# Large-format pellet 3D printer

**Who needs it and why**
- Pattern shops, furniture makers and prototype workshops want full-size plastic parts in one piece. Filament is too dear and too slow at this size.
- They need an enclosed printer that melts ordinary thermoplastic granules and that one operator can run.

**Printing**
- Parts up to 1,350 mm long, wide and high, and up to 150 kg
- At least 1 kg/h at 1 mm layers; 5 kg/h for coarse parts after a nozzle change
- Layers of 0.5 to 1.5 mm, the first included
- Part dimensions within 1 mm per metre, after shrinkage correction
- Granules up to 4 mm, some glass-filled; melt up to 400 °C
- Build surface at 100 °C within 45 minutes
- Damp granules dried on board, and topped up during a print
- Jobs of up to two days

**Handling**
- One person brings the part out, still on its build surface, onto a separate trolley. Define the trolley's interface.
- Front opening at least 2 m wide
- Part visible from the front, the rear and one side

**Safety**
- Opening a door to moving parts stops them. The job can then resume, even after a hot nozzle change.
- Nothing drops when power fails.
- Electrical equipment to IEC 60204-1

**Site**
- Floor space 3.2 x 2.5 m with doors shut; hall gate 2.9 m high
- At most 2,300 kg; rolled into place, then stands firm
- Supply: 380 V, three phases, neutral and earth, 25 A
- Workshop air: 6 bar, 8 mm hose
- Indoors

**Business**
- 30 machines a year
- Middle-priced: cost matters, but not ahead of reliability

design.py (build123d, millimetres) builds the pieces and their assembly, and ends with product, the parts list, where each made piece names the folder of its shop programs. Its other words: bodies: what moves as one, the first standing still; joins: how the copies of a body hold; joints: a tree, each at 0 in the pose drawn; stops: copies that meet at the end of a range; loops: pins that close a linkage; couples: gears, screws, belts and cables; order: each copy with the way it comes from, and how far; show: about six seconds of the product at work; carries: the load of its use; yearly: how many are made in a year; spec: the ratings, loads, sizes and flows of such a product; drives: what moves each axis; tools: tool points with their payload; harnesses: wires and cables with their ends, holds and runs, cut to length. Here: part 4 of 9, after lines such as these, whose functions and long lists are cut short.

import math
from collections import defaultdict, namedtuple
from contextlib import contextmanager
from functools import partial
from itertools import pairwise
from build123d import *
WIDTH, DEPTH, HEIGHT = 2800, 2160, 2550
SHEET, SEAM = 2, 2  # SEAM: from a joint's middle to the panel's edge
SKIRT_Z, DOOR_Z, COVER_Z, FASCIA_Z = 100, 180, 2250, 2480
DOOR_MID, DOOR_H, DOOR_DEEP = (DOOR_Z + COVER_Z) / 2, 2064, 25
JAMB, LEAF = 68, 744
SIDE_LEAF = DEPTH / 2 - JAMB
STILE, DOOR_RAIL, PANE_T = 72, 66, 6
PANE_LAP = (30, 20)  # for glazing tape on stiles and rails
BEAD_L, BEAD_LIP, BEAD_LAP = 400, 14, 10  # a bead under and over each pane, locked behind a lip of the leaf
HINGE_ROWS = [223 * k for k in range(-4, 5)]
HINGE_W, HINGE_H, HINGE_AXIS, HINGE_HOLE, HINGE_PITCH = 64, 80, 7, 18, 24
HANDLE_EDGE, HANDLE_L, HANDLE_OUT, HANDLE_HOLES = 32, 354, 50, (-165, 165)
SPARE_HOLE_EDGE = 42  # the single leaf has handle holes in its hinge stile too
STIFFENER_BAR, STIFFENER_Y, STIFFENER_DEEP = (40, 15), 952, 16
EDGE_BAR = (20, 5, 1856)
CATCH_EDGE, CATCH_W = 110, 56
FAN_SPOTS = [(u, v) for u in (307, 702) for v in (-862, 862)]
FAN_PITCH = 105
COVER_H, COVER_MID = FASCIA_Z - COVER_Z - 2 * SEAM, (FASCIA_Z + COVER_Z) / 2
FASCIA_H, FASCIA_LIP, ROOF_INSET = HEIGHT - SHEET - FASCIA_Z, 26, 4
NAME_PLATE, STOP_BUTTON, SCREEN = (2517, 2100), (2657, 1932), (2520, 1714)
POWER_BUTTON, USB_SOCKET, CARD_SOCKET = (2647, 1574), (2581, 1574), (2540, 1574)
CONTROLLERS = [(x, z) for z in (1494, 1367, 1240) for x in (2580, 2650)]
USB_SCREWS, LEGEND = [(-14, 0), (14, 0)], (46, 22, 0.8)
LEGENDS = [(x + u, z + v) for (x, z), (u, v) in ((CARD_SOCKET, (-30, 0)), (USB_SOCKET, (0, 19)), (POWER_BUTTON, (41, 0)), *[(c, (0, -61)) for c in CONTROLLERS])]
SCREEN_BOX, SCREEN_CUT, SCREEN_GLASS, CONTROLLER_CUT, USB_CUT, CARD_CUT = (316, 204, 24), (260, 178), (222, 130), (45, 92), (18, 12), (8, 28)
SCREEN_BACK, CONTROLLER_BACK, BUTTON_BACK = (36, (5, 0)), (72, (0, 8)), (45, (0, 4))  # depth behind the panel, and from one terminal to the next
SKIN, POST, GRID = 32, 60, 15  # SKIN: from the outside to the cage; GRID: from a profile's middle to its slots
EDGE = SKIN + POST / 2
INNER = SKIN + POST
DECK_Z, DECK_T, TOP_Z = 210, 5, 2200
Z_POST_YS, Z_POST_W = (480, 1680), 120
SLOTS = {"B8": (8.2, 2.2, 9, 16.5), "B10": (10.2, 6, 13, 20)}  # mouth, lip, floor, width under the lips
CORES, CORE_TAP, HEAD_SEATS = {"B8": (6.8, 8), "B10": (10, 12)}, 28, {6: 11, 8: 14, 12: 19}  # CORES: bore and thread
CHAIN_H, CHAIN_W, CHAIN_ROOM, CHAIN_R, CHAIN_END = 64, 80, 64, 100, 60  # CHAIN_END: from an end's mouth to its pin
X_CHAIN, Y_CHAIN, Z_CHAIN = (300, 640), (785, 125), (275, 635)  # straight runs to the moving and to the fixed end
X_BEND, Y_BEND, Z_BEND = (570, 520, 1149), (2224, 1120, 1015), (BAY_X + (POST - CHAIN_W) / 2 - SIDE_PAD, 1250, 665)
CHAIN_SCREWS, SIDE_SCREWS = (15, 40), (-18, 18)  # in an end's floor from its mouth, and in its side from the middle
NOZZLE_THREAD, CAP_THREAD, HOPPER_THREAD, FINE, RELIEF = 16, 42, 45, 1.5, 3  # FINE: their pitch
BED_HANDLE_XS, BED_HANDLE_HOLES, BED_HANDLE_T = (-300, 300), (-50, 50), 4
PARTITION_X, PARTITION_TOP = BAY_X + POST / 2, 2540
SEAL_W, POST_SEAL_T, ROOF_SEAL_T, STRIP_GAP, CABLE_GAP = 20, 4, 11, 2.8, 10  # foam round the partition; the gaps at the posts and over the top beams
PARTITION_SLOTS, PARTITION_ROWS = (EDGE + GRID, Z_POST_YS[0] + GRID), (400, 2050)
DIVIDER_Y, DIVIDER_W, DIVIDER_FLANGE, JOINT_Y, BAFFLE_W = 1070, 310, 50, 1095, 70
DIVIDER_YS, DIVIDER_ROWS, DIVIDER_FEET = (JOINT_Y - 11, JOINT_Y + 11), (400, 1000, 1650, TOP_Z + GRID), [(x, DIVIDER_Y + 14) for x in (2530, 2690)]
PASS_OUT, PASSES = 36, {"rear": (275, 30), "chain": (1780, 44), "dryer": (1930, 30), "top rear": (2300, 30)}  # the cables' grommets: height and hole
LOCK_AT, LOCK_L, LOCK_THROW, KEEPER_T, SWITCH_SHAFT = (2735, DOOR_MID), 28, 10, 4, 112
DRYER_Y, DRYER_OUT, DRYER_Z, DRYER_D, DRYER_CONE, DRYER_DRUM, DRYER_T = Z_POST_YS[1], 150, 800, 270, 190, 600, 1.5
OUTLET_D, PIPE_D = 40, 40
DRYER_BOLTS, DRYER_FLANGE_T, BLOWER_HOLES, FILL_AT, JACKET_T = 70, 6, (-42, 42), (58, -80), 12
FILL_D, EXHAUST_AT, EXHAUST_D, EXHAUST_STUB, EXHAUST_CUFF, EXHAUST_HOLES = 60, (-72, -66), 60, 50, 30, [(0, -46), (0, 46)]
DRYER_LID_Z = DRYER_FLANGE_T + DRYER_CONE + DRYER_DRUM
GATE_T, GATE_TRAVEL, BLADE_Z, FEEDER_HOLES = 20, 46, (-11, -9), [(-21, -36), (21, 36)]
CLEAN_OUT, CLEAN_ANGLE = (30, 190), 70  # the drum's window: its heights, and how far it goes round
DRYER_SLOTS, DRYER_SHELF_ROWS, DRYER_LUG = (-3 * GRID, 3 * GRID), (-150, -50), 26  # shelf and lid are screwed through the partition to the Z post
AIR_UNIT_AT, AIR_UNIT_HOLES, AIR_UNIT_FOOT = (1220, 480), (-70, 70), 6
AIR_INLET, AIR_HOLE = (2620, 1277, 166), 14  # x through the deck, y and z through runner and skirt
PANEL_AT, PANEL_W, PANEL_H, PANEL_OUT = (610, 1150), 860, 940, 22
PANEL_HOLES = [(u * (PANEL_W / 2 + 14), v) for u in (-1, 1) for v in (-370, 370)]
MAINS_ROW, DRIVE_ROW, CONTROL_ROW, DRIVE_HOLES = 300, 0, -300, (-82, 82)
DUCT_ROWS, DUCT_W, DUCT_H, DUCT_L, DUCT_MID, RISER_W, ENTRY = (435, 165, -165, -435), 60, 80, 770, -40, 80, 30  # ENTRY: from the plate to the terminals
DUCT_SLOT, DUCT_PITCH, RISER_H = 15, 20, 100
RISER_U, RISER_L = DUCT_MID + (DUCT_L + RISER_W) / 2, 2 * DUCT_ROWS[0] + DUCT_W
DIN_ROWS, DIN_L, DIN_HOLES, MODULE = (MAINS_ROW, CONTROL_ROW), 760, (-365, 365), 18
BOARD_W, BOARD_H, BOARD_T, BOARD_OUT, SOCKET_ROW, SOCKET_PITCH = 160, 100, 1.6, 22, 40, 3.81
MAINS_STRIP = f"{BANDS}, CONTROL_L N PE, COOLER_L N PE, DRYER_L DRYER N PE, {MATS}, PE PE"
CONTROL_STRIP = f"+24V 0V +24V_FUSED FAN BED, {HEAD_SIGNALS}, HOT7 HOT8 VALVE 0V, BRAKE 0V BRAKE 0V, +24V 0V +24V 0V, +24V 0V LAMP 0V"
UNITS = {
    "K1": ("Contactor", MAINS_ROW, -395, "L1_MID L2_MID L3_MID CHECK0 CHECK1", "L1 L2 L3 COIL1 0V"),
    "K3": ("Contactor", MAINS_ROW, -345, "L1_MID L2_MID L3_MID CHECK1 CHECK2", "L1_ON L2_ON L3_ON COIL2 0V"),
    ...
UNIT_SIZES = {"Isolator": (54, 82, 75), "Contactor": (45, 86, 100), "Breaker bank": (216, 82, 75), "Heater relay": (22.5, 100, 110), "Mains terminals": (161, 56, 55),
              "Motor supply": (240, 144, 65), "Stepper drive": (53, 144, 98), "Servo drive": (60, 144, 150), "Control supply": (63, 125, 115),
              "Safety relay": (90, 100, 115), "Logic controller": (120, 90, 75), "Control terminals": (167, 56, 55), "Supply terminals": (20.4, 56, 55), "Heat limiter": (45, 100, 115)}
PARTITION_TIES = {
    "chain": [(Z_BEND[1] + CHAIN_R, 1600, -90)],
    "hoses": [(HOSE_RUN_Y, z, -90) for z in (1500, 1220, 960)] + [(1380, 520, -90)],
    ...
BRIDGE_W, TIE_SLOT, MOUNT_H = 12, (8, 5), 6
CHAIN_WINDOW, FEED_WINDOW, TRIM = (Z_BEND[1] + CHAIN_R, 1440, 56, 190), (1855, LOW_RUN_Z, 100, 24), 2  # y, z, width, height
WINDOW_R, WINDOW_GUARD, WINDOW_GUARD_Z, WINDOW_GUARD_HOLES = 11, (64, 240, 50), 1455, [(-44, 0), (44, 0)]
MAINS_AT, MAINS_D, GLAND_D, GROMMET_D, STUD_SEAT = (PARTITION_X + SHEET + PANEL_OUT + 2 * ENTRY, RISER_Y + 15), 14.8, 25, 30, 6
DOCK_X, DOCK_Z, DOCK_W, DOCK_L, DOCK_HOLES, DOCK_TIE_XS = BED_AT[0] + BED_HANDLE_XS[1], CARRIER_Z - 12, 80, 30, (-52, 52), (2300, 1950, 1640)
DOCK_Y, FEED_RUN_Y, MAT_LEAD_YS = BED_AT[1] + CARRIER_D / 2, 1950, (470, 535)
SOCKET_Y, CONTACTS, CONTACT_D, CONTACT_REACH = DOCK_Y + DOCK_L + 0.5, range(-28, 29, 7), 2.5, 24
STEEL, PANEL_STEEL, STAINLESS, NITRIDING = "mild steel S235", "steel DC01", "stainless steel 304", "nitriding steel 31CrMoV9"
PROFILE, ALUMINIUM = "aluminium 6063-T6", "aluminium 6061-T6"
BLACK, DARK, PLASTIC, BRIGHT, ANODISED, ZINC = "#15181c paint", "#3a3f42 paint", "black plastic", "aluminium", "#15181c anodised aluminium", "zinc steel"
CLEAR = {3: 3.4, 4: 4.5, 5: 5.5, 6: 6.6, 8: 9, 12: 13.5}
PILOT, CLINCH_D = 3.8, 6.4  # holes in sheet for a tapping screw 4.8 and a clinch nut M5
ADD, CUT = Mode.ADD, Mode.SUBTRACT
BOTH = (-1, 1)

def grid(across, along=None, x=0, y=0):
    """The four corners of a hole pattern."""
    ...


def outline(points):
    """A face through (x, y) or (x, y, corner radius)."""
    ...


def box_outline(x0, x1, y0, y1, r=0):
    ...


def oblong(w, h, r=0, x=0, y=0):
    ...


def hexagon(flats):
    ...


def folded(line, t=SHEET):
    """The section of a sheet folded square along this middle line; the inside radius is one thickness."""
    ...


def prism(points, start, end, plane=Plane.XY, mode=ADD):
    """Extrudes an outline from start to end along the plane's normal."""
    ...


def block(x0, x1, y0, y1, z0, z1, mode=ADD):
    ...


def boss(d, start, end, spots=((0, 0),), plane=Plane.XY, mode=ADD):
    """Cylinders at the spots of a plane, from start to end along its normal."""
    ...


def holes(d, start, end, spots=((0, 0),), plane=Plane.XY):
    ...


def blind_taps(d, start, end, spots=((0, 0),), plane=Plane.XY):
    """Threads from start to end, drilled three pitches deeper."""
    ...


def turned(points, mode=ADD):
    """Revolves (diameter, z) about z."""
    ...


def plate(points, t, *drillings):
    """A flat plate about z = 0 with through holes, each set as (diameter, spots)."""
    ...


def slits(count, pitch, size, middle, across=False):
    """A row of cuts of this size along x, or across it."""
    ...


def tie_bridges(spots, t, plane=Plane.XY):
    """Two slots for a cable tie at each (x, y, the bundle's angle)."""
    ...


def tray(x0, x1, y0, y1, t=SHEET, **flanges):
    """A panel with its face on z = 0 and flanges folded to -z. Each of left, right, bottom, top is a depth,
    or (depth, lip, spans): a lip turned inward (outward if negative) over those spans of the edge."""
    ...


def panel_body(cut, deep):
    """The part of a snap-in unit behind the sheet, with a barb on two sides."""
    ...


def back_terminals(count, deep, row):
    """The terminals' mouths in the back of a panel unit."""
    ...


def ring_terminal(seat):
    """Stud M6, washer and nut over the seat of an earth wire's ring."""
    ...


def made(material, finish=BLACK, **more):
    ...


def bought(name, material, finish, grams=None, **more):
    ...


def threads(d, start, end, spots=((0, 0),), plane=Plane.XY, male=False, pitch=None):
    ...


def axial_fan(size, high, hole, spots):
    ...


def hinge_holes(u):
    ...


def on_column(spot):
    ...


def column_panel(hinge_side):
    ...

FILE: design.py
@made(PANEL_STEEL)
def make_control_column():
    with BuildPart() as p:
        column_panel(-1)
        holes(22.5, -SHEET, 0, [on_column(STOP_BUTTON), on_column(POWER_BUTTON)])  # 22 hole
        holes(CLEAR[3], -SHEET, 0, [on_column((USB_SOCKET[0] + u, USB_SOCKET[1] + v)) for u, v in USB_SCREWS])
        for cut, spot in [(SCREEN_CUT, SCREEN), (USB_CUT, USB_SOCKET), (CARD_CUT, CARD_SOCKET), *[(CONTROLLER_CUT, c) for c in CONTROLLERS]]:
            prism(oblong(*cut, 0, *on_column(spot)), -SHEET, 0, mode=CUT)
    return p.part


@made(PANEL_STEEL)
def make_rear_column():
    with BuildPart() as p:
        column_panel(1)
    return p.part


@bought("flanged weld nut M5, ISO 21670", STEEL, "steel", threads=threads(5, 0, 5))
def make_weld_nut():
    with BuildPart() as p:
        boss(15.5, 0, 2)
        prism(hexagon(8), 2, 5)
        holes(5, 0, 5)
    return p.part


@made(PANEL_STEEL)
def make_screen_box():
    w, h, deep = SCREEN_BOX
    with BuildPart() as p:
        tray(-w / 2, w / 2, -h / 2, h / 2, left=deep, right=deep, bottom=deep, top=deep)
        prism(oblong(*SCREEN_CUT), -SHEET, 0, mode=CUT)
    return p.part


@made("acrylic", "#2a3038 plastic")
def make_name_plate():
    with BuildPart() as p:
        prism(oblong(365, 162, 2), 0, 3)
    return p.part


TOUCHSCREEN, STOP, POWER, CONTROLLER = ("touchscreen 10.1 inch, 24 V 10 W", "emergency stop button 22, 2 NC, with guard", "push button 22, lit, 24 V",
                                        "temperature controller 48 x 96 with over-temperature contact and RS-485, 230 V 5 W")


@bought(TOUCHSCREEN, "ABS", "#55575b plastic", 900)
def make_screen_case():
    with BuildPart() as p:
        prism(oblong(294, 194, 4), 0, 7)
        panel_body(SCREEN_CUT, SCREEN_BACK[0])
        back_terminals(5, *SCREEN_BACK)
        prism(oblong(SCREEN_GLASS[0] + 2, SCREEN_GLASS[1] + 2), 5, 7, mode=CUT)
    return p.part


@bought(TOUCHSCREEN, "glass", "#27395a plastic", 150)
def make_screen_glass():
    with BuildPart() as p:
        prism(oblong(*SCREEN_GLASS), 5, 6)
    return p.part


def button_body():
    turned([(0, 0), (22, 0), (22, -14), (20, -14), (20, -BUTTON_BACK[0]), (0, -BUTTON_BACK[0])])  # 22 device
    back_terminals(4, *BUTTON_BACK)


@bought(STOP, "PA6", "#f2c014 plastic", 70, threads=threads(22, 0, -14, male=True, pitch=1))
def make_stop_guard():
    with BuildPart() as p:
        turned([(0, 0), (80, 0), (90, 36), (84, 36), (72, 4), (0, 4)])
        prism([(-20, 10, 6), (20, 10, 6), (28, 40), (-28, 40)], -50, 50, Plane.YZ, CUT)
        button_body()
    return p.part

@bought(STOP, "PA6", "#c8202c plastic", 15)
def make_stop_mushroom():
    with BuildPart() as p:
        turned([(0, 4), (26, 4), (26, 20), (40, 20), (40, 32, 5), (0, 34)])
    return p.part


@bought(POWER, STAINLESS, "chrome", 35, threads=threads(22, 0, -14, male=True, pitch=1))
def make_power_button_body():
    with BuildPart() as p:
        turned([(0, 0), (30, 0), (28, 3), (0, 3)])
        button_body()
    return p.part


@bought(POWER, "PC", "#d81830 plastic", 3)
def make_power_button_cap():
    with BuildPart() as p:
        turned([(0, 3), (21, 3), (21, 6, 1), (0, 6)])
    return p.part


@bought("ring nut M22 x 1", "PA6", PLASTIC, threads=threads(22, 0, 5, pitch=1))
def make_ring_nut():
    with BuildPart() as p:
        prism(hexagon(27), 0, 5)
        holes(22, 0, 5)
    return p.part


@bought(CONTROLLER, "ABS", "#7b7f8a plastic", 180)
def make_heat_controller():
    with BuildPart() as p:
        prism(oblong(48, 96, 1.5), 0, 7)
        panel_body(CONTROLLER_CUT, CONTROLLER_BACK[0])
        back_terminals(10, *CONTROLLER_BACK)
        prism(oblong(44, 50, 0, 0, 21), 6, 7, mode=CUT)
        for v in (17, 34):  # displays of set and true temperature
            prism(oblong(34, 12, 0, 0, v), 4, 7, mode=CUT)
        boss(6, 6, 8, [(u, 2) for u in (-15, -5, 5, 15)])
    return p.part


@bought(f"set of {len(LEGENDS)} self-adhesive legend plates {LEGEND[0]} x {LEGEND[1]}", "ABS", "#8a929c plastic")
def make_legend_plates():
    with BuildPart() as p:  # the origin is the USB socket
        for x, z in LEGENDS:
            prism(oblong(*LEGEND[:2], 2, x - USB_SOCKET[0], z - USB_SOCKET[1]), 0, LEGEND[2])
    return p.part


@bought("panel socket USB-A with two M3 ears", "ABS", "light grey plastic", threads=threads(3, -SHEET, -SHEET - 8, USB_SCREWS))
def make_usb_socket():
    with BuildPart() as p:
        prism(oblong(38, 12, 5), -SHEET - 8, -SHEET)
        prism(oblong(USB_CUT[0] - 0.4, USB_CUT[1] - 0.4), -24, 0)
        prism(oblong(12.5, 5.2), -10, 0, mode=CUT)
        holes(3, -SHEET - 8, -SHEET, USB_SCREWS)
    return p.part


@bought("snap-in panel socket for SD cards", "ABS", "light grey plastic")
def make_card_socket():
    with BuildPart() as p:
        prism(oblong(11, 32, 1), 0, 1.5)
        panel_body(CARD_CUT, 34)
        prism(oblong(2.4, 24.4), -28, 2, mode=CUT)
    return p.part


# ---------------------------------------------------------------- doors; a leaf's origin is the middle of its hinge joint
def window_size(pitch, lap=(0, 0)):
    return pitch - 2 * (STILE - lap[0]), DOOR_H - 2 * (DOOR_RAIL - lap[1])


def window(pitch, lap=(0, 0)):
    return oblong(*window_size(pitch, lap), 2, pitch / 2)


def leaf_panel(pitch, fold=None, glazed=True, handle=True, top=1):
    """fold: the edge, left or right, whose return lip carries the inner hinges."""
    edges = dict.fromkeys(("left", "right", "bottom", "top"), DOOR_DEEP)
    if glazed:
        edges["bottom"] = edges["top"] = (DOOR_DEEP, BEAD_LIP, [((pitch - BEAD_L) / 2, (pitch + BEAD_L) / 2)])
    if fold:
        edges[fold] = (DOOR_DEEP, 24, [(HINGE_ROWS[0] - 36, HINGE_ROWS[-1] + 36)])
    tray(SEAM, pitch - SEAM, -DOOR_H / 2, DOOR_H / 2, **edges)
    if fold:
        holes(5, -DOOR_DEEP, -10, hinge_holes(HINGE_HOLE if fold == "left" else pitch - HINGE_HOLE))
    if fold == "left":
        holes(CLEAR[4], 0, pitch, [(top * STIFFENER_Y, 2 - STIFFENER_DEEP)], Plane.YZ)
    else:
        holes(5, -SHEET, 0, hinge_holes(HINGE_HOLE))
    if glazed:
        prism(window(pitch), -SHEET, 0, mode=CUT)
    if handle:
        holes(CLEAR[6], -SHEET, 0, [(HANDLE_EDGE if fold == "left" else pitch - HANDLE_EDGE, v) for v in HANDLE_HOLES])


@made(PANEL_STEEL)
def make_single_leaf():
    with BuildPart() as p:
        leaf_panel(LEAF)
        holes(CLEAR[6], -SHEET, 0, [(SPARE_HOLE_EDGE, v) for v in HANDLE_HOLES])
    return p.part


@made(PANEL_STEEL)
def make_jamb_leaf():
    with BuildPart() as p:
        leaf_panel(LEAF, "right", handle=False)
    return p.part


@made(PANEL_STEEL)
def make_front_fold_leaf():
    with BuildPart() as p:
        leaf_panel(LEAF, "left")
        holes(CLEAR[5], -SHEET, 0, hinge_holes(LEAF - HINGE_HOLE))
    return p.part


@made(PANEL_STEEL)
def make_rear_fold_leaf():
    with BuildPart() as p:
        leaf_panel(LEAF, "left", top=-1)
    return p.part


@made(PANEL_STEEL)
def make_side_leaf():
    with BuildPart() as p:
        leaf_panel(SIDE_LEAF)
    return p.part


@made(PANEL_STEEL)
def make_service_door():
    with BuildPart() as p:
        leaf_panel(SIDE_LEAF, glazed=False)
        holes(114, -SHEET, 0, FAN_SPOTS)
        holes(CLEAR[4], -SHEET, 0, [spot for u, v in FAN_SPOTS for spot in grid(FAN_PITCH, x=u, y=v)])
    return p.part


def pane(pitch):
    with BuildPart() as p:
        prism(window(pitch, PANE_LAP), 0, PANE_T)
    return p.part


def bought_pane(pitch):
    w, h = window_size(pitch, PANE_LAP)
    return bought(f"toughened safety glass {w:.0f} x {h} x {PANE_T}, edges ground", "soda-lime glass", "clear")


@bought_pane(LEAF)
def make_door_pane():
    return pane(LEAF)


@bought_pane(SIDE_LEAF)
def make_side_pane():
    return pane(SIDE_LEAF)


@bought(f"self-adhesive glazing bead and setting profile, 90 Shore A, {BEAD_L} long", "rubber EPDM", "black rubber")
def make_glazing_bead():
    edge, deep = DOOR_RAIL - PANE_LAP[1] - SHEET, DOOR_DEEP - 2 * SHEET
    with BuildPart() as p:  # the pane stands on the lower one, and both hold it to the leaf
        prism([(0, 0, SHEET), (edge, 0), (edge, PANE_T), (edge + BEAD_LAP, PANE_T), (edge + BEAD_LAP, 2 * PANE_T), (2 * BEAD_LIP, deep), (0, deep, SHEET)], -BEAD_L / 2, BEAD_L / 2, Plane.YZ)
    return p.part


@made(PROFILE, BRIGHT)
def make_leaf_stiffener():
    half = LEAF / 2 - SEAM - SHEET
    with BuildPart() as p:
        prism(oblong(*STIFFENER_BAR), -half, half, Plane.YZ)
        for s in BOTH:
            blind_taps(4, s * half, s * (half - 12), [(0, 2)], Plane.YZ)
    return p.part


@made(STEEL)
def make_edge_bar():
    w, t, length = EDGE_BAR
    with BuildPart() as p:  # it keeps the folding leaf's free edge straight
        plate(oblong(w, length), t, (5, hinge_holes(0)))
    return p.part


HINGE = "butt hinge 64 x 80, black, with six screws M5"


def hinge_screws(side):
    return [(side * HINGE_HOLE, k * HINGE_PITCH) for k in (-1, 0, 1)]


def hinge_half(side, knuckles):
    """The screws are drawn with their leaf"""
    prism(oblong(HINGE_W / 2 - 6.5, HINGE_H, 2, side * (HINGE_W / 2 + 6.5) / 2), 0, 3.5)
    for start, end in knuckles:
        boss(12, start, end, [(0, HINGE_AXIS)], Plane.XZ)
        block(0, side * 8, -start, -end, 1.5, 3.5)
    boss(10, 3.5, 5, hinge_screws(side))
    boss(5, -4, 0, hinge_screws(side))
    for x, y in hinge_screws(side):
        prism([(x + u, y + v) for u, v in hexagon(4)], 2.5, 5, mode=CUT)


@bought(HINGE, "zinc", "#3b4046 paint", threads=threads(5, 0, -4, hinge_screws(-1), male=True))
def make_hinge_pin_half():
    with BuildPart() as p:
        hinge_half(-1, [(-HINGE_H / 2, -20), (20, HINGE_H / 2)])
        boss(6, -20, 20, [(0, HINGE_AXIS)], Plane.XZ)
    return p.part


@bought(HINGE, "zinc", "#3b4046 paint", threads=threads(5, 0, -4, hinge_screws(1), male=True))
def make_hinge_eye_half():
    with BuildPart() as p:
        hinge_half(1, [(-19.9, 19.9)])
        holes(6.1, -20, 20, [(0, HINGE_AXIS)], Plane.XZ)
    return p.part


@bought("bow handle 330, black", ALUMINIUM, "#24282c paint", 260, threads=threads(6, 0, 9, [(0, v) for v in HANDLE_HOLES]))
def make_door_handle():
    end = HANDLE_L / 2
    half = [(end - 42, HANDLE_OUT - 12, 10), (end - 22, 10, 4), (end - 22, 0, 0), (end, 0, 0), (end, 8, 4), (end - 32, HANDLE_OUT, 18)]
    with BuildPart() as p:
        prism(half + [(-u, v, r) for u, v, r in half[::-1]], -10, 10, Plane.YZ)
        holes(6, 0, 9, [(0, v) for v in HANDLE_HOLES])
    return p.part


@bought("fan 120 x 25 with finger guard, 24 V 4 W", "PBT-GF30", PLASTIC, 180, threads=threads(4, 25, 0, grid(FAN_PITCH)))
def make_bay_fan():
    fan = axial_fan(120, 25, 4, grid(FAN_PITCH))
    with BuildPart() as p:  # the guard is on the side away from the door, with gaps of 4
        add(fan)
        turned(box_outline(116, 119, -5, 0))
        for d in range(8, 116, 12):
            turned(box_outline(d, d + 4, -5, -3))
        for angle in (45, 135):
            prism(oblong(118, 3), -5, -3, Plane.XY.rotated((0, 0, angle)))
    return p.part


@bought("fan guard 120 with filter mat", "ABS", "#33383d plastic")
def make_fan_grille():
    with BuildPart() as p:
        prism(oblong(126, 126, 5), 0, 10)
        holes(116, 0, 7)
        for d in range(30, 110, 15):
            turned(box_outline(d, d + 10, 6, 11), CUT)
        with Locations((0, 0, 8.5)), PolarLocations(36, 4, 45):
            Box(50, 8, 3)
        holes(CLEAR[4], 0, 10, grid(FAN_PITCH))
        holes(8.5, 7, 10, grid(FAN_PITCH))
    return p.part


def door_catch():
    with BuildPart() as p:
        prism(oblong(CATCH_W, 22, 2), 0, SKIN - SHEET)
        block(-24, 24, -4, 4, -0.5, 0)  # tongue in the slot
        holes(CLEAR[5], -1, SKIN)
        holes(10, 8, SKIN)
    return p.part


@bought("magnetic door catch 40 N with two safety interlock contacts, 24 V", "PA6", "light grey plastic", 60)
def make_door_catch():
    return door_catch()


@bought("magnetic door catch 40 N with one signal contact, 24 V", "PA6", "light grey plastic", 55)
def make_dryer_catch():
    return door_catch()  # opening the rear service door pauses the dryer's blower alone, so pellets can be added in still air during a print


# ---------------------------------------------------------------- service bay
def partition(along, d, spots, clear=(), windows=()):
    """Half of the wall; x runs from the machine's front (along 1) or back (-1) to the joint, y up from the deck."""
    def own(places):
        return [(y if along > 0 else DEPTH - y, z - DECK_Z, *rest) for y, z, *rest in places if (JOINT_Y - y) * along > 0]
    wide = JOINT_Y if along > 0 else DEPTH - JOINT_Y
    notch = [(EDGE, TOP_Z + POST + CABLE_GAP), (INNER + 1, TOP_Z + POST + CABLE_GAP), (INNER + 1, TOP_Z - 1), (SKIN + 2, TOP_Z - 1)]
    rim = [(SKIN + 2, DECK_Z), (wide, DECK_Z), (wide, PARTITION_TOP), (EDGE, PARTITION_TOP), *notch]
    with BuildPart() as p:
        plate([(y, z - DECK_Z) for y, z in rim], SHEET, (CLEAR[5], [(y, z - DECK_Z) for y in PARTITION_SLOTS for z in PARTITION_ROWS] + own(clear)), (d, own(spots)))
        for size, rows in ((PILOT, DIVIDER_ROWS[:-1]), (CLEAR[5], DIVIDER_ROWS[-1:])):
            holes(size, -SHEET, SHEET, own((y, z) for y in DIVIDER_YS for z in rows))
        tie_bridges(own(tie for ties in PARTITION_TIES.values() for tie in ties), SHEET)
        for x, y, w, h in own(windows):
            prism(oblong(w, h, WINDOW_R, x, y), -SHEET, SHEET, mode=CUT)
    return p.part


Z_CHAIN_SCREWS = [(Z_BEND[1] + CHAIN_R + v, Z_BEND[2] + Z_CHAIN[1] - CHAIN_SCREWS[0]) for v in SIDE_SCREWS]
DRYER_ROWS = [DRYER_Z + v for v in (*DRYER_SHELF_ROWS, DRYER_LID_Z + DRYER_LUG)]


@made(PANEL_STEEL)
def make_front_partition():
    return partition(1, CLINCH_D, [(PANEL_AT[0] + u, PANEL_AT[1] + v) for u, v in PANEL_HOLES])


@made(PANEL_STEEL)
def make_rear_partition():
    spots = [(AIR_UNIT_AT[0] + u, AIR_UNIT_AT[1]) for u in AIR_UNIT_HOLES] + [(CHAIN_WINDOW[0] + u, WINDOW_GUARD_Z + v) for u, v in WINDOW_GUARD_HOLES]
    return partition(-1, PILOT, spots, Z_CHAIN_SCREWS + [(DRYER_Y + u, z) for u in DRYER_SLOTS for z in DRYER_ROWS], (CHAIN_WINDOW, FEED_WINDOW))


SWITCH_AT = (PARTITION_X + SHEET + PANEL_OUT + SWITCH_SHAFT, PANEL_AT[1] + MAINS_ROW)


@made(PANEL_STEEL)
def make_bay_divider():
    face, under = PARTITION_X + SHEET, TOP_Z - SEAM - DECK_Z
    with BuildPart() as p:
        tray(0, DIVIDER_W, 0, PARTITION_TOP - DECK_Z, left=DIVIDER_FLANGE, right=DOOR_DEEP, bottom=DOOR_DEEP)
        prism(box_outline(WIDTH - INNER - SEAM - face, 2 * DIVIDER_W, under, HEIGHT, 3), -DIVIDER_FLANGE, 1, mode=CUT)
        holes(22.5, -SHEET, 0, [(x - face, z - DECK_Z) for x, z in (SWITCH_AT, LOCK_AT)])  # 22 hole
        for z, d in PASSES.values():
            holes(d, -SHEET, 0, [(PASS_OUT, z - DECK_Z)])
        holes(CLEAR[5], 0, SHEET, [(z - DECK_Z, DIVIDER_Y - y) for y in DIVIDER_YS for z in DIVIDER_ROWS], Plane.YZ)
        holes(CLEAR[6], -SHEET, 0, [(x - face, DIVIDER_Y - y) for x, y in DIVIDER_FEET], Plane.XZ)
    return p.part


@made(PANEL_STEEL)
def make_hood_baffle():
    with BuildPart() as p:  # it carries the divider on over the side beam
        plate(box_outline(-BAFFLE_W, 0, TOP_Z + POST + SEAM - COVER_MID, HEIGHT - 3 * SHEET - COVER_MID), SHEET)
    return p.part


def closing_strip(screen=False):
    """It stands inside a column and carries the partition on from the post to the skin."""
    lip = STRIP_GAP + SHEET / 2 - SKIN
    with BuildPart() as p:
        prism(folded([(-SEAL_W / 2, -SHEET), (-SEAL_W / 2, lip), (SEAL_W / 2, lip)]), 2 * SHEET - DOOR_H / 2, DOOR_MID - DOOR_Z - 2 * SHEET, Plane.XZ)
        if screen:
            prism(oblong(2 * SEAL_W, SCREEN_CUT[1] + SEAM, y=on_column(SCREEN)[1]), SCREEN_BOX[2] - SCREEN_BACK[0] - 1, 0, mode=CUT)
    return p.part


@made(PANEL_STEEL)
def make_front_closing_strip():
    return closing_strip(screen=True)


@made(PANEL_STEEL)
def make_rear_closing_strip():
    return closing_strip()


@made(PANEL_STEEL)
def make_hood_closer():
    top, beam, neck, back = HEIGHT - 1.5 * SHEET, TOP_Z + POST + SEAM, FASCIA_LIP + SEAM, EDGE - SEAM
    fascia_room = [(neck, top - 5), (SHEET + 1, top - 5, 2), (SHEET + 1, FASCIA_Z + SHEET + 1, 2), (neck, FASCIA_Z + SHEET + 1)]
    cover_room = [(neck, FASCIA_Z - 6), (SHEET + SEAM, FASCIA_Z - 6, 2), (SHEET + SEAM, COVER_Z + 6, 2), (SKIN - SEAM, COVER_Z + 6), (SKIN - SEAM, beam)]
    with BuildPart() as p:  # it carries the partition on into the fascia and the upper cover
        prism([(y, z - COVER_MID, *r) for y, z, *r in [(back, beam), (back, top - 5), *fascia_room, *cover_room]], -SHEET / 2, SHEET / 2, Plane.YZ)
        prism(folded([(0, top - 10 - COVER_MID), (0, top - COVER_MID), (30, top - COVER_MID)]), -back, -neck, Plane.XZ)
    return p.part


POST_SEAL_L, ROOF_SEAL_L, DIVIDER_SEAL_L = TOP_Z + GRID - DOOR_Z - 5, DEPTH - 2 * EDGE, WIDTH - SKIN - BAFFLE_W - PARTITION_X - SEAL_W / 2


def foam_strip(length, t):
    with BuildPart() as p:
        block(0, length, -SEAL_W / 2, SEAL_W / 2, 0, t)
    return p.part


def bought_foam(length, t):
    return bought(f"self-adhesive closed-cell EPDM foam strip {SEAL_W} x {t}, {length:.0f} long", "foam", "black rubber")


@bought_foam(POST_SEAL_L, POST_SEAL_T)
def make_post_seal():
    return foam_strip(POST_SEAL_L, POST_SEAL_T)


@bought_foam(ROOF_SEAL_L, ROOF_SEAL_T)
def make_roof_seal():
    return foam_strip(ROOF_SEAL_L, ROOF_SEAL_T)


@bought_foam(DIVIDER_SEAL_L, ROOF_SEAL_T)
def make_divider_seal():
    return foam_strip(DIVIDER_SEAL_L, ROOF_SEAL_T)


@bought("self-adhesive closed-cell EPDM foam block 64 x 28 x 40", "foam", "black rubber")
def make_fascia_filler():
    with BuildPart() as p:  # it fills the fascia's channel in line with the divider
        prism(oblong(SKIN - 2 * SHEET, FASCIA_H - 2 * SHEET, SHEET), -SEAL_W, SEAL_W)
    return p.part


@made(PANEL_STEEL)
def make_window_guard():
    w, h, deep = WINDOW_GUARD
    side = (deep, -22, [(-h / 4, h / 4)])
    with BuildPart() as p:  # it covers the Z chain's window; the bundle fills its open top
        tray(-w / 2, w / 2, -h / 2, h / 2, left=side, right=side, bottom=deep - 1)
        holes(CLEAR[5], -deep, 0, WINDOW_GUARD_HOLES)
    return p.part


LOCK = "key-operated plunger lock 22"


@bought(LOCK, "zinc", "chrome", threads=threads(22, 0, -14, male=True, pitch=1))
def make_lock_body():
    with BuildPart() as p:
        turned([(0, 4), (28, 4), (30, 0), (22, 0), (22, -14), (20, -14), (20, -LOCK_L), (10.1, -LOCK_L), (10.1, -16), (14.1, -16), (14.1, LOCK_THROW - 12), (0, LOCK_THROW - 12)])
        prism(oblong(2, 8), 0, 4, mode=CUT)  # keyhole
    return p.part


@bought(LOCK, STEEL, "chrome")
def make_lock_bolt():
    with BuildPart() as p:
        turned([(0, -12), (14, -12), (14, -16), (10, -16), (10, 1 - LOCK_L - LOCK_THROW), (8, -LOCK_L - LOCK_THROW), (0, -LOCK_L - LOCK_THROW)])
    return p.part


@made(STEEL)
def make_lock_keeper():
    root = WIDTH - SHEET - LOCK_AT[0]
    with BuildPart() as p:
        plate([(-15, -20, 5), (root, -20), (root, 20), (-15, 20, 5)], KEEPER_T, (13, [(0, 0)]))
    return p.part


RAIL_SCREWS = [(DUCT_MID + u, v) for u in DIN_HOLES for v in DIN_ROWS]
DRIVE_SCREWS = [(u, row + v) for _, row, u, *_ in UNITS.values() if row == DRIVE_ROW for v in DRIVE_HOLES]


@made("galvanised steel DX51D", ZINC)
def make_mounting_plate():
    w, h = PANEL_W / 2, PANEL_H / 2
    side = (PANEL_OUT, -26, [(-h, h)])
    with BuildPart() as p:
        tray(-w, w, -h, h, left=side, right=side)
        holes(CLEAR[5], -PANEL_OUT, 0, PANEL_HOLES)
        holes(PILOT, -SHEET, 0, RAIL_SCREWS + DRIVE_SCREWS)
    return p.part


@bought(f"DIN rail 35 x 7.5 x {DIN_L}", STEEL, ZINC)
def make_din_rail():
    half = [(13.5, 0), (13.5, 6.5), (17.5, 6.5), (17.5, 7.5), (12.5, 7.5), (12.5, 1)]
    with BuildPart() as p:
        prism(half + [(-u, v) for u, v in half[::-1]], -DIN_L / 2, DIN_L / 2, Plane.YZ)
        holes(CLEAR[5], 0, 1, [(u, 0) for u in DIN_HOLES])
    return p.part


def terminal_groups(name, row):
    """A row of terminals as groups of (net, place across the unit); a dash takes no wire."""
    groups = [nets.split() for nets in row.split(",")]
    poles = sum(map(len, groups))
    pitch = min(UNIT_SIZES[name][0] / poles, MODULE if name in ("Isolator", "Breaker bank") else 10)
    places = iter(pitch * (k - (poles - 1) / 2) for k in range(poles))
    return [group for group in [[(net, next(places)) for net in nets] for nets in groups] if group[0][0] != "-"]


def wire_entries(name, screws_at=None):
    """The terminals' mouths in the upper and the lower face, and the wells of their screws."""
    w, h, _ = UNIT_SIZES[name]
    for side, row in zip((1, -1), next(unit[3:] for unit in reversed(UNITS.values()) if unit[0] == name)):
        places, size = [u for group in terminal_groups(name, row) for _, u in group], min(0.7 * w / len(row.split()), 6)
        if places:
            with Locations(*[(u, side * h / 2, ENTRY) for u in places]):
                Box(size, 16, size, mode=CUT)
        if screws_at:
            holes(size, screws_at - 3, screws_at, [(u, side * (h / 2 - 6)) for u in places])


def rail_foot(h):
    """Half the section of what snaps on the rail."""
    return [(17.6, 7.5), (17.6, 6.4), (17, 6.4), (18, 3), (h / 2, 3)]


def din_case(name):
    """Gives its sizes."""
    w, h, deep = UNIT_SIZES[name]
    half = [*rail_foot(h), (h / 2, 0.7 * deep), (0.27 * h, 0.7 * deep), (0.27 * h, deep)]
    prism(half + [(-u, v) for u, v in half[::-1]], -w / 2, w / 2, Plane.YZ)
    wire_entries(name, 0.7 * deep)
    return w, h, deep


@bought("isolator, 3 poles, 400 V 40 A, with terminal shrouds, side drive and shaft, for DIN rail", "PA6 V0", "light grey plastic", 320)
def make_isolator():
    with BuildPart() as p:
        w, h, deep = din_case("Isolator")
        prism(oblong(40, 40, 4), deep, SWITCH_SHAFT + 14)
        prism(oblong(6, 6, y=SWITCH_SHAFT), 0, DIVIDER_Y - PANEL_AT[0] - UNITS["Q1"][2] - 16, Plane.YZ)
    return p.part


@bought("main switch handle, red on yellow, for a padlock, hole 22", "PA6 V0", "#c8202c plastic", 90, threads=threads(22, 0, -14, male=True, pitch=1))
def make_main_switch_handle():
    with BuildPart() as p:  # the knob is drawn with its plate
        prism(oblong(66, 66, 6), 0, 8)
        turned([(0, 14), (50, 14), (50, 0), (22, 0), (22, -14), (18, -14), (18, -32), (0, -32)])  # 22 device
        prism(oblong(14, 60, 5), 14, 36)
        holes(8, -10, 10, [(18, 26)], Plane.YZ)
        block(-10, 10, -3.1, 3.1, -32, -17, CUT)  # the fork takes the isolator's shaft
    return p.part


@bought("bank of circuit breakers 400 V, 2 x two-pole C16 with 30 mA residual-current trip, 3 x C10, 5 x C4, with a three-phase comb on the first ten, for DIN rail", "PA6 V0", "white plastic", 1400)
def make_breaker_bank():
    with BuildPart() as p:
        w, h, deep = din_case("Breaker bank")
        block(4 - w / 2, w / 2 - 4, 2, 8, deep, deep + 9)  # toggles
        slits(w // MODULE - 1, MODULE, (8, h, 10), (0, 0, deep + 5))
        slits(w // MODULE - 1, MODULE, (0.8, h, 4), (0, 0, deep))
    return p.part


@bought("contactor, 3 poles, 400 V 32 A, coil 24 V, with mirror contact, for DIN rail", "PA6 V0", "dark grey plastic", 550)
def make_contactor():
    with BuildPart() as p:
        w, h, deep = din_case("Contactor")
        prism(oblong(w - 16, 14, 1), deep - 3, deep, mode=CUT)
        prism(oblong(10, 8), deep - 3, deep)  # end of the contact carrier
    return p.part


@bought("safety relay 24 V of two circuits, for DIN rail: stop button and over-temperature loop to two contacts with contactor monitoring; "
        "these and a two-channel door loop to three contacts delayed 0.3 s", "PA6 V0", "yellow plastic", 300)
def make_safety_relay():
    with BuildPart() as p:
        w, h, deep = din_case("Safety relay")
        boss(3, deep, deep + 1, [(-12, v) for v in (-8, 0, 8)])  # lamps
        slits(7, 5, (2, h, 18), (0, 0, 0.85 * deep))
    return p.part


@bought("safety temperature limiter 24 V for three thermocouples type K, latching, for DIN rail", "PA6 V0", "light grey plastic", 250)
def make_heat_limiter():
    with BuildPart() as p:
        w, h, deep = din_case("Heat limiter")
        prism(oblong(32, 16, 1, 0, 10), deep - 1, deep, mode=CUT)  # display
        boss(8, deep, deep + 1.5, [(0, -12)])  # reset key
    return p.part


@bought("power supply 230 V to 24 V 120 W, for DIN rail", ALUMINIUM, BRIGHT, 700)
def make_control_supply():
    with BuildPart() as p:
        w, h, deep = din_case("Control supply")
        slits(9, 6, (3, h, 22), (0, 0, 0.85 * deep))
        holes(5, deep - 3, deep, [(18, 20)])  # voltage trimmer
    return p.part


@bought("logic controller 24 V with relay outputs and two RS-485 ports, for DIN rail", "ABS V0", "dark grey plastic", 450)
def make_logic_controller():
    with BuildPart() as p:
        w, h, deep = din_case("Logic controller")
        prism(oblong(56, 30, 1, -22), deep - 1, deep, mode=CUT)  # display
        boss(9, deep, deep + 1.5, grid(16, x=34))  # keys
    return p.part


@bought("solid-state relay 400 V 25 A with heat sink, for DIN rail", ALUMINIUM, PLASTIC, 260)
def make_heater_relay():
    with BuildPart() as p:
        w, h, deep = din_case("Heater relay")
        slits(4, 4.5, (2.5, h, 28), (0, 0, deep / 2))  # between the cooling fins
        boss(3, deep, deep + 1)  # lamp
    return p.part


def terminal_strip(name, nets):
    with BuildPart() as p:
        w, h, deep = din_case(name)
        slits(nets.count(" "), w / len(nets.split()), (0.6, h, 4), (0, 0, deep))
    return p.part


@bought("terminal strip, 26 ways of 4 mm2, neutrals bridged, earths on the rail, for DIN rail", "PA6 V0", "grey plastic", 400)
def make_mains_terminals():
    return terminal_strip("Mains terminals", MAINS_STRIP)


@bought("terminals 10 mm2 for neutral and earth, the earth on the rail, for DIN rail", "PA6 V0", "grey plastic", 60)
def make_supply_terminals():
    return terminal_strip("Supply terminals", "N PE")


@bought("terminal strip, 27 ways, like nets bridged, 2 A fuses in each 24 V outlet, for DIN rail", "PA6 V0", "grey plastic", 280)
def make_control_terminals():
    return terminal_strip("Control terminals", CONTROL_STRIP)


@made("FR4", "green plastic")
def make_motion_board():
    with BuildPart() as p:
        prism(oblong(BOARD_W, BOARD_H), 0, BOARD_T)
    return p.part


@bought(f"snap-in carrier for a board {BOARD_W} x {BOARD_H}, for DIN rail", "PA6 V0", "#3f8f5a plastic")
def make_board_carrier():
    edge, top = BOARD_H / 2, BOARD_OUT + BOARD_T
    half = [*rail_foot(BOARD_H + 6), (edge + 3, top + 2), (edge + 0.1, top + 2), (edge - 0.6, top), (edge + 0.1, top), (edge + 0.1, BOARD_OUT), (edge - 3, BOARD_OUT), (edge - 3, 10)]
    with BuildPart() as p:
        prism(half + [(-u, v) for u, v in half[::-1]], -BOARD_W / 2 - 3, BOARD_W / 2 + 3, Plane.YZ)
        for s in BOTH:
            block(s * (BOARD_W / 2 + 0.1), s * (BOARD_W / 2 + 3), -edge, edge, 9, top)
    return p.part


def drive_case(name):
    """Gives its sizes."""
    w, h, deep = UNIT_SIZES[name]
    prism(oblong(w, 180, 3), 0, 3)
    prism(oblong(w, h), 3, deep)
    wire_entries(name)
    holes(CLEAR[5], 0, 3, [(0, v) for v in DRIVE_HOLES])
    return w, h, deep


@bought("closed-loop stepper drive 48 V 6 A with brake relay and two-channel safe torque off", ALUMINIUM, BLACK, 580)
def make_stepper_drive():
    with BuildPart() as p:
        w, h, deep = drive_case("Stepper drive")
        slits(3, 6, (4, h, 80), (11 - w / 2, 0, deep))  # between the cooling fins
        slits(8, 2.5, (5, 1.5, 3), (12, 0, deep), True)  # switches for current and microsteps
    return p.part


@bought("servo drive 230 V 750 W with two-channel safe torque off", ALUMINIUM, "light grey plastic", 1100)
def make_servo_drive():
    with BuildPart() as p:
        w, h, deep = drive_case("Servo drive")
        slits(3, 6, (4, h, 90), (11 - w / 2, 0, 0.6 * deep))  # between the cooling fins
        prism(oblong(44, 16, 1, 0, 52), deep - 1, deep, mode=CUT)  # display
        boss(7, deep, deep + 1.5, [(u, 32) for u in range(-18, 19, 12)])  # keys
    return p.part


@bought("power supply 230 V to 48 V 800 W", ALUMINIUM, BRIGHT, 2400)
def make_motor_supply():
    with BuildPart() as p:
        w, h, deep = drive_case("Motor supply")
        slits(24, 8, (4, h - 50, 4), (0, 0, deep))  # vents
    return p.part


def wiring_duct(w, h, length, branches=()):
    with BuildPart() as p:  # it is drawn with its lid
        block(-length / 2, length / 2, -w / 2, w / 2, 0, h)
        block(-length / 2, length / 2, 1.5 - w / 2, w / 2 - 1.5, 1.5, h - 1.5, CUT)
        with Locations((0, 0, h / 2 + 1)), GridLocations(DUCT_PITCH, 0, length // DUCT_PITCH - 1, 1):
            Box(DUCT_SLOT, w, h - 14, mode=CUT)
        for x in branches:
            prism(oblong(DUCT_W, w, 0, x, w / 2), 8, h - 6, mode=CUT)
    return p.part


@bought(f"slotted wiring duct {DUCT_W} x {DUCT_H} x {DUCT_L} with lid, self-adhesive", "PVC", "grey plastic")
def make_wiring_duct():
    return wiring_duct(DUCT_W, DUCT_H, DUCT_L)


@bought(f"slotted wiring duct {RISER_W} x {RISER_H} x {RISER_L} with lid, self-adhesive", "PVC", "grey plastic")
def make_riser_duct():
    return wiring_duct(RISER_W, RISER_H, RISER_L, DUCT_ROWS)


@bought("cable gland M25 x 1.5", "PA6", "light grey plastic", threads=threads(GLAND_D, 0, -12, male=True, pitch=FINE))
def make_mains_gland():
    with BuildPart() as p:
        turned([(0, -12), (GLAND_D, -12), (GLAND_D, 0), (30, 0), (30, 30, 5), (0, 30)])
        prism(hexagon(33), 0, 6)
        holes(MAINS_D, -12, 30)
    return p.part


@bought("lock nut M25 x 1.5", "PA6", "light grey plastic", threads=threads(GLAND_D, 0, 6, pitch=FINE))
def make_gland_nut():
    with BuildPart() as p:
        prism(hexagon(32), 0, 6)
        holes(GLAND_D, 0, 6)
    return p.part


def grommet(hole, t, lip):
    half = [(hole, t / 2), (hole + 2 * lip, t / 2), (hole + 2 * lip, t / 2 + 2), (hole - 6, t / 2 + 2, 2)]
    with BuildPart() as p:
        turned(half + [(d, -z, *r) for d, z, *r in half[::-1]])
    return p.part


@bought(f"grommet for a hole of {GROMMET_D} in {DECK_T} mm", "rubber NBR", "black rubber")
def make_deck_grommet():
    return grommet(GROMMET_D, DECK_T, 2)


@bought(f"grommet for a hole of {AIR_HOLE} in {SHEET} mm", "rubber NBR", "black rubber")
def make_skirt_grommet():
    return grommet(AIR_HOLE, SHEET, 1)


@bought(f"grommet for a hole of {PASSES['rear'][1]} in {SHEET} mm", "rubber NBR", "black rubber")
def make_small_wall_grommet():
    return grommet(PASSES["rear"][1], SHEET, 1)


@bought(f"grommet for a hole of {PASSES['chain'][1]} in {SHEET} mm", "rubber NBR", "black rubber")
def make_large_wall_grommet():
    return grommet(PASSES["chain"][1], SHEET, 1)


def tie_loop():
    """The bundle lies on it, along x."""
    block(-8, 8, -5, 5, 0, MOUNT_H)
    block(-3, 3, -5, 5, 2, MOUNT_H - 2, CUT)


@bought("snap-in cable tie block for slot 8", "PA6", PLASTIC)
def make_slot_tie_block():
    mouth, lip = SLOTS["B8"][:2]
    with BuildPart() as p:
        tie_loop()
        for s in BOTH:
            prism([(s * (mouth / 2 + u), v) for u, v in ((-0.1, 0), (-0.1, -lip), (0.4, -lip), (-0.6, -6), (-1.3, -6), (-1.3, 0))], -8, 8, Plane.YZ)
    return p.part


@bought("weld-on cable tie bridge", STEEL, "steel")
def make_tie_bridge():
    with BuildPart() as p:
        prism(oblong(34, 14, 3), 0, 1.5)
        tie_loop()
    return p.part


def edge_trim(window):
    w, h = window[2:]
    with BuildPart() as p:
        prism(oblong(w + TRIM, h + TRIM, WINDOW_R + TRIM / 2), -SHEET - 1, SHEET + 1)
        prism(oblong(w + 2 * TRIM, h + 2 * TRIM), -SHEET / 2, SHEET / 2, mode=CUT)
        prism(oblong(w, h, WINDOW_R), -SHEET, SHEET)
        prism(oblong(w - 2 * TRIM, h - 2 * TRIM, WINDOW_R - TRIM), -SHEET - 1, SHEET + 1, mode=CUT)
    return p.part


@bought("edge trim for 2 mm sheet, 475 long", "rubber NBR", "black rubber")
def make_long_edge_trim():
    return edge_trim(CHAIN_WINDOW)


@bought("edge trim for 2 mm sheet, 230 long", "rubber NBR", "black rubber")
def make_short_edge_trim():
    return edge_trim(FEED_WINDOW)


@bought("earth weld stud M6 x 16 with contact flange, toothed washer and nut", STEEL, ZINC)
def make_earth_stud():
    with BuildPart() as p:  # washer and nut are drawn with their stud
        turned([(0, 0), (22, 0), (22, 1.5), (14, 1.5), (14, STUD_SEAT), (0, STUD_SEAT)])
        ring_terminal(STUD_SEAT)
    return p.part


DOCK = "docking connector 400 V 16 A, 4 poles, leading earth and two thermocouple pairs"

@bought(f"{DOCK}: plug", "PA6 V0", "grey plastic", 160)
def make_bed_plug():
    with BuildPart() as p:
        prism(oblong(DOCK_W + 36, 36, 4), 0, 2)
        prism(oblong(DOCK_W, 36, 4), 0, DOCK_L)
        prism(oblong(DOCK_W - 12, 24, 4), DOCK_L, DOCK_L + 14)
        chamfer(p.faces().sort_by(Axis.Z)[-1].edges(), 3)  # it leads the socket to the middle
        boss(CONTACT_D, DOCK_L, SOCKET_Y + CONTACT_REACH - DOCK_Y, [(u, 0) for u in CONTACTS])
        holes(CLEAR[5], 0, 2, [(u, 0) for u in BED_HANDLE_HOLES])
    return p.part


@bought(f"{DOCK}: floating socket, safe to touch", "PA6 V0", "grey plastic", 220)
def make_bed_socket():
    high = DOCK_Z - DECK_Z
    with BuildPart() as p:
        prism(box_outline(-DOCK_W / 2 - 22, DOCK_W / 2 + 22, 0, DOCK_L, 4), 0, 3)
        block(-DOCK_W / 2, DOCK_W / 2, 0, DOCK_L, 0, high + 18)
        prism(oblong(DOCK_W - 11, 25, 4, 0, high), -15, 0, Plane.XZ, CUT)
        holes(CONTACT_D + 0.05, -CONTACT_REACH, 0, [(u, high) for u in CONTACTS], Plane.XZ)
        holes(CLEAR[6], 0, 3, [(u, DOCK_L / 2) for u in DOCK_HOLES])
    return p.part


@made(STEEL)
def make_dryer_shelf():
    with BuildPart() as p:
        prism(folded([(2.5 - DRYER_OUT, -175), (2.5 - DRYER_OUT, -2.5), (65, -2.5)], 5), -125, 125, Plane.XZ)
        holes(OUTLET_D, -5, 0)
        holes(CLEAR[6], -5, 0, grid(DRYER_BOLTS))
        holes(CLEAR[5], -DRYER_OUT, 5 - DRYER_OUT, [(u, v) for u in DRYER_SLOTS for v in DRYER_SHELF_ROWS], Plane.YZ)
    return p.part


@made(STAINLESS, "stainless steel")
def make_dryer_flange():
    with BuildPart() as p:
        plate(oblong(96, 96, 8), DRYER_FLANGE_T, (OUTLET_D, [(0, 0)]), (6, grid(DRYER_BOLTS)))
    return p.part


PIPE_BORE = PIPE_D - 2 * DRYER_T
CONE_INSIDE = [(0, DRYER_T), (26, DRYER_T, 4), (DRYER_D / 2 - DRYER_T, DRYER_CONE - 15, 10), (DRYER_D / 2 - DRYER_T, DRYER_CONE)]
SPREADER_INSIDE = [(0, DRYER_T), (25, DRYER_T, 4), (55, 50, 10), (55, 60)]
FILLER_INSIDE = [(0, DRYER_T), (37, DRYER_T, 4), (62, 48, 10), (62, 58)]


def spun_cone(inside, hole):
    """A flat, a cone and a straight rim; inside: (radius, z, corner radius)."""
    _, foot, knee, rim = inside
    set_back = DRYER_T * math.tan(math.atan2(knee[1] - foot[1], knee[0] - foot[0]) / 2)
    drop = DRYER_T * math.tan(math.atan2(knee[0] - foot[0], knee[1] - foot[1]) / 2)
    outside = [(rim[0] + DRYER_T, rim[1]), (knee[0] + DRYER_T, knee[1] - drop, knee[2] + DRYER_T), (foot[0] + set_back, 0, foot[2] + DRYER_T), (0, 0)]
    with BuildPart() as p:
        turned([(2 * r, *rest) for r, *rest in inside + outside])
        holes(hole, 0, DRYER_T)
    return p.part


@made(STAINLESS, "stainless steel")
def make_dryer_cone():
    return spun_cone(CONE_INSIDE, OUTLET_D)


def drum_sector(inside, outside, lap=0, mode=ADD):
    """The clean-out window between two diameters, larger all round by lap."""
    angle = CLEAN_ANGLE + 2 * math.degrees(2 * lap / DRYER_D)
    section = Plane.XZ.rotated((0, 0, -angle / 2)) * outline(box_outline(inside / 2, outside / 2, CLEAN_OUT[0] - lap, CLEAN_OUT[1] + lap))
    revolve(section, Axis.Z, angle, mode=mode)


@made(STAINLESS, "stainless steel")
def make_dryer_drum():
    with BuildPart() as p:
        turned(box_outline(DRYER_D - 2 * DRYER_T, DRYER_D, 0, DRYER_DRUM))
        drum_sector(DRYER_D - 10, DRYER_D + 10, mode=CUT)
    return p.part


@bought(f"curved access door 160 x 160 for a round duct {DRYER_D}, with seal and two spring latches", STAINLESS, "stainless steel", 700)
def make_dryer_door():
    knobs, inside = [(0, CLEAN_OUT[0] + 35), (0, CLEAN_OUT[1] - 35)], DRYER_D / 2 - DRYER_T
    with BuildPart() as p:  # each knob draws its latch back from behind the drum's wall; they are drawn with the door
        drum_sector(DRYER_D, DRYER_D + 4, 12)
        drum_sector(2 * inside - 4, DRYER_D + 1, -0.2)
        for s, z in zip(BOTH, CLEAN_OUT):
            revolve(Plane.XZ.rotated((0, 0, -6)) * outline([(inside, z - 8 * s), (inside, z + 0.8 * s), (inside - 8, z - 8 * s)]), Axis.Z, 12)
        boss(12, DRYER_D / 2, DRYER_D / 2 + 16, knobs, Plane.YZ)
        boss(40, DRYER_D / 2 + 16, DRYER_D / 2 + 28, knobs, Plane.YZ)
    return p.part


GATE = f"slide gate {OUTLET_D} for pellets"


@bought(GATE, ALUMINIUM, BRIGHT, threads=threads(6, -GATE_T, 12 - GATE_T, FEEDER_HOLES))
def make_gate_body():
    with BuildPart() as p:
        prism(box_outline(-45, 80, -45, 45, 8), -GATE_T, 0)
        holes(OUTLET_D, -GATE_T, 0)
        block(-25, 81, -24.1, 24.1, BLADE_Z[0] - 0.1, BLADE_Z[1] + 0.1, CUT)
        block(26, 32 + GATE_TRAVEL, -3.1, 3.1, BLADE_Z[1], 0, CUT)  # for the blade's stop
        holes(CLEAR[6], -GATE_T, 0, grid(DRYER_BOLTS))
        holes(HEAD_SEATS[6], -GATE_T, 7 - GATE_T, grid(DRYER_BOLTS))
        holes(6, -GATE_T, 12 - GATE_T, FEEDER_HOLES)
    return p.part


@bought(GATE, STAINLESS, "stainless steel")
def make_gate_blade():
    with BuildPart() as p:
        block(GATE_TRAVEL - 25, 140, -24, 24, *BLADE_Z)
        block(138, 140, -24, 24, -35, BLADE_Z[1])
        block(26 + GATE_TRAVEL, 32 + GATE_TRAVEL, -3, 3, BLADE_Z[1], -3)
    return p.part


@made(STAINLESS, "stainless steel")
def make_dryer_lid():
    with BuildPart() as p:
        boss(DRYER_D + 6, 0, 3)
        prism(folded([(0, 1.5), (1.5 - DRYER_OUT, 1.5), (1.5 - DRYER_OUT, DRYER_LUG + 14)], 3), -Z_POST_W / 2, Z_POST_W / 2, Plane.XZ)
        holes(CLEAR[5], -DRYER_OUT, 3 - DRYER_OUT, [(u, DRYER_LUG) for u in DRYER_SLOTS], Plane.YZ)
        holes(PIPE_BORE, 0, 3)
        holes(FILL_D, 0, 3, [FILL_AT])
        holes(EXHAUST_D - 2 * DRYER_T, 0, 3, [EXHAUST_AT])
        holes(5, 0, 3, [(u, 0) for u in BLOWER_HOLES])
    return p.part


@made(STAINLESS, "stainless steel")
def make_hot_air_pipe():
    with BuildPart() as p:
        turned(box_outline(PIPE_BORE, PIPE_D, 0, DRYER_DRUM))
    return p.part


@made(STAINLESS, "stainless steel")
def make_spreader_cone():
    return spun_cone(SPREADER_INSIDE, PIPE_BORE)


@bought(f"self-adhesive lagging for a drum {DRYER_D} x {DRYER_DRUM}, glass felt {JACKET_T}, foil-faced", "felt", BRIGHT, 900)
def make_dryer_jacket():
    with BuildPart() as p:
        turned(box_outline(DRYER_D + 0.1, DRYER_D + 2 * JACKET_T, 0, DRYER_DRUM))
        drum_sector(DRYER_D - 10, 2 * DRYER_D, 14, CUT)
    return p.part


@made(STAINLESS, "stainless steel")
def make_filler_funnel():
    return spun_cone(FILLER_INSIDE, FILL_D)


@bought(f"filler plug {FILL_D} with a tall grip", "silicone", "black rubber")
def make_filler_plug():
    under = -3 - DRYER_T
    with BuildPart() as p:
        turned([(0, 95), (36, 95, 5), (36, 78, 5), (18, 72), (18, 8), (FILL_D + 6, 8), (FILL_D + 6, 0), (FILL_D, 0), (FILL_D, under), (FILL_D + 2, under - 1),
                (FILL_D - 2, under - 7), (FILL_D - 8, under - 7), (FILL_D - 8, 2), (0, 2)])
    return p.part


@made(STAINLESS, "stainless steel")
def make_exhaust_stub():
    with BuildPart() as p:
        turned(box_outline(EXHAUST_D - 2 * DRYER_T, EXHAUST_D, 0, EXHAUST_STUB))
    return p.part


@bought(f"lagged flexible hot-air duct {EXHAUST_D} with clamp cuff, fines filter and outlet flange", "silicone", BRIGHT, 1100, threads=threads(5, 0, -6, EXHAUST_HOLES))
def make_exhaust_duct():
    foot, outside = DRYER_Z + DRYER_LID_Z + 3 + EXHAUST_STUB - EXHAUST_CUFF - HEIGHT + SHEET, EXHAUST_D + 12
    pot = [(outside, foot + 330), (100, foot + 345), (100, foot + 435), (outside, foot + 450)]
    with BuildPart() as p:  # it leads the dryer's damp air out through the roof
        turned([(0, foot), (outside - 6, foot), (outside - 6, foot + EXHAUST_CUFF), (outside, foot + EXHAUST_CUFF), *pot, (outside, 0), (0, 0)])
        prism(oblong(76, 110, 10), -6, 0)
        holes(EXHAUST_D, foot, 0)
        holes(5, -6, 0, EXHAUST_HOLES)
    return p.part
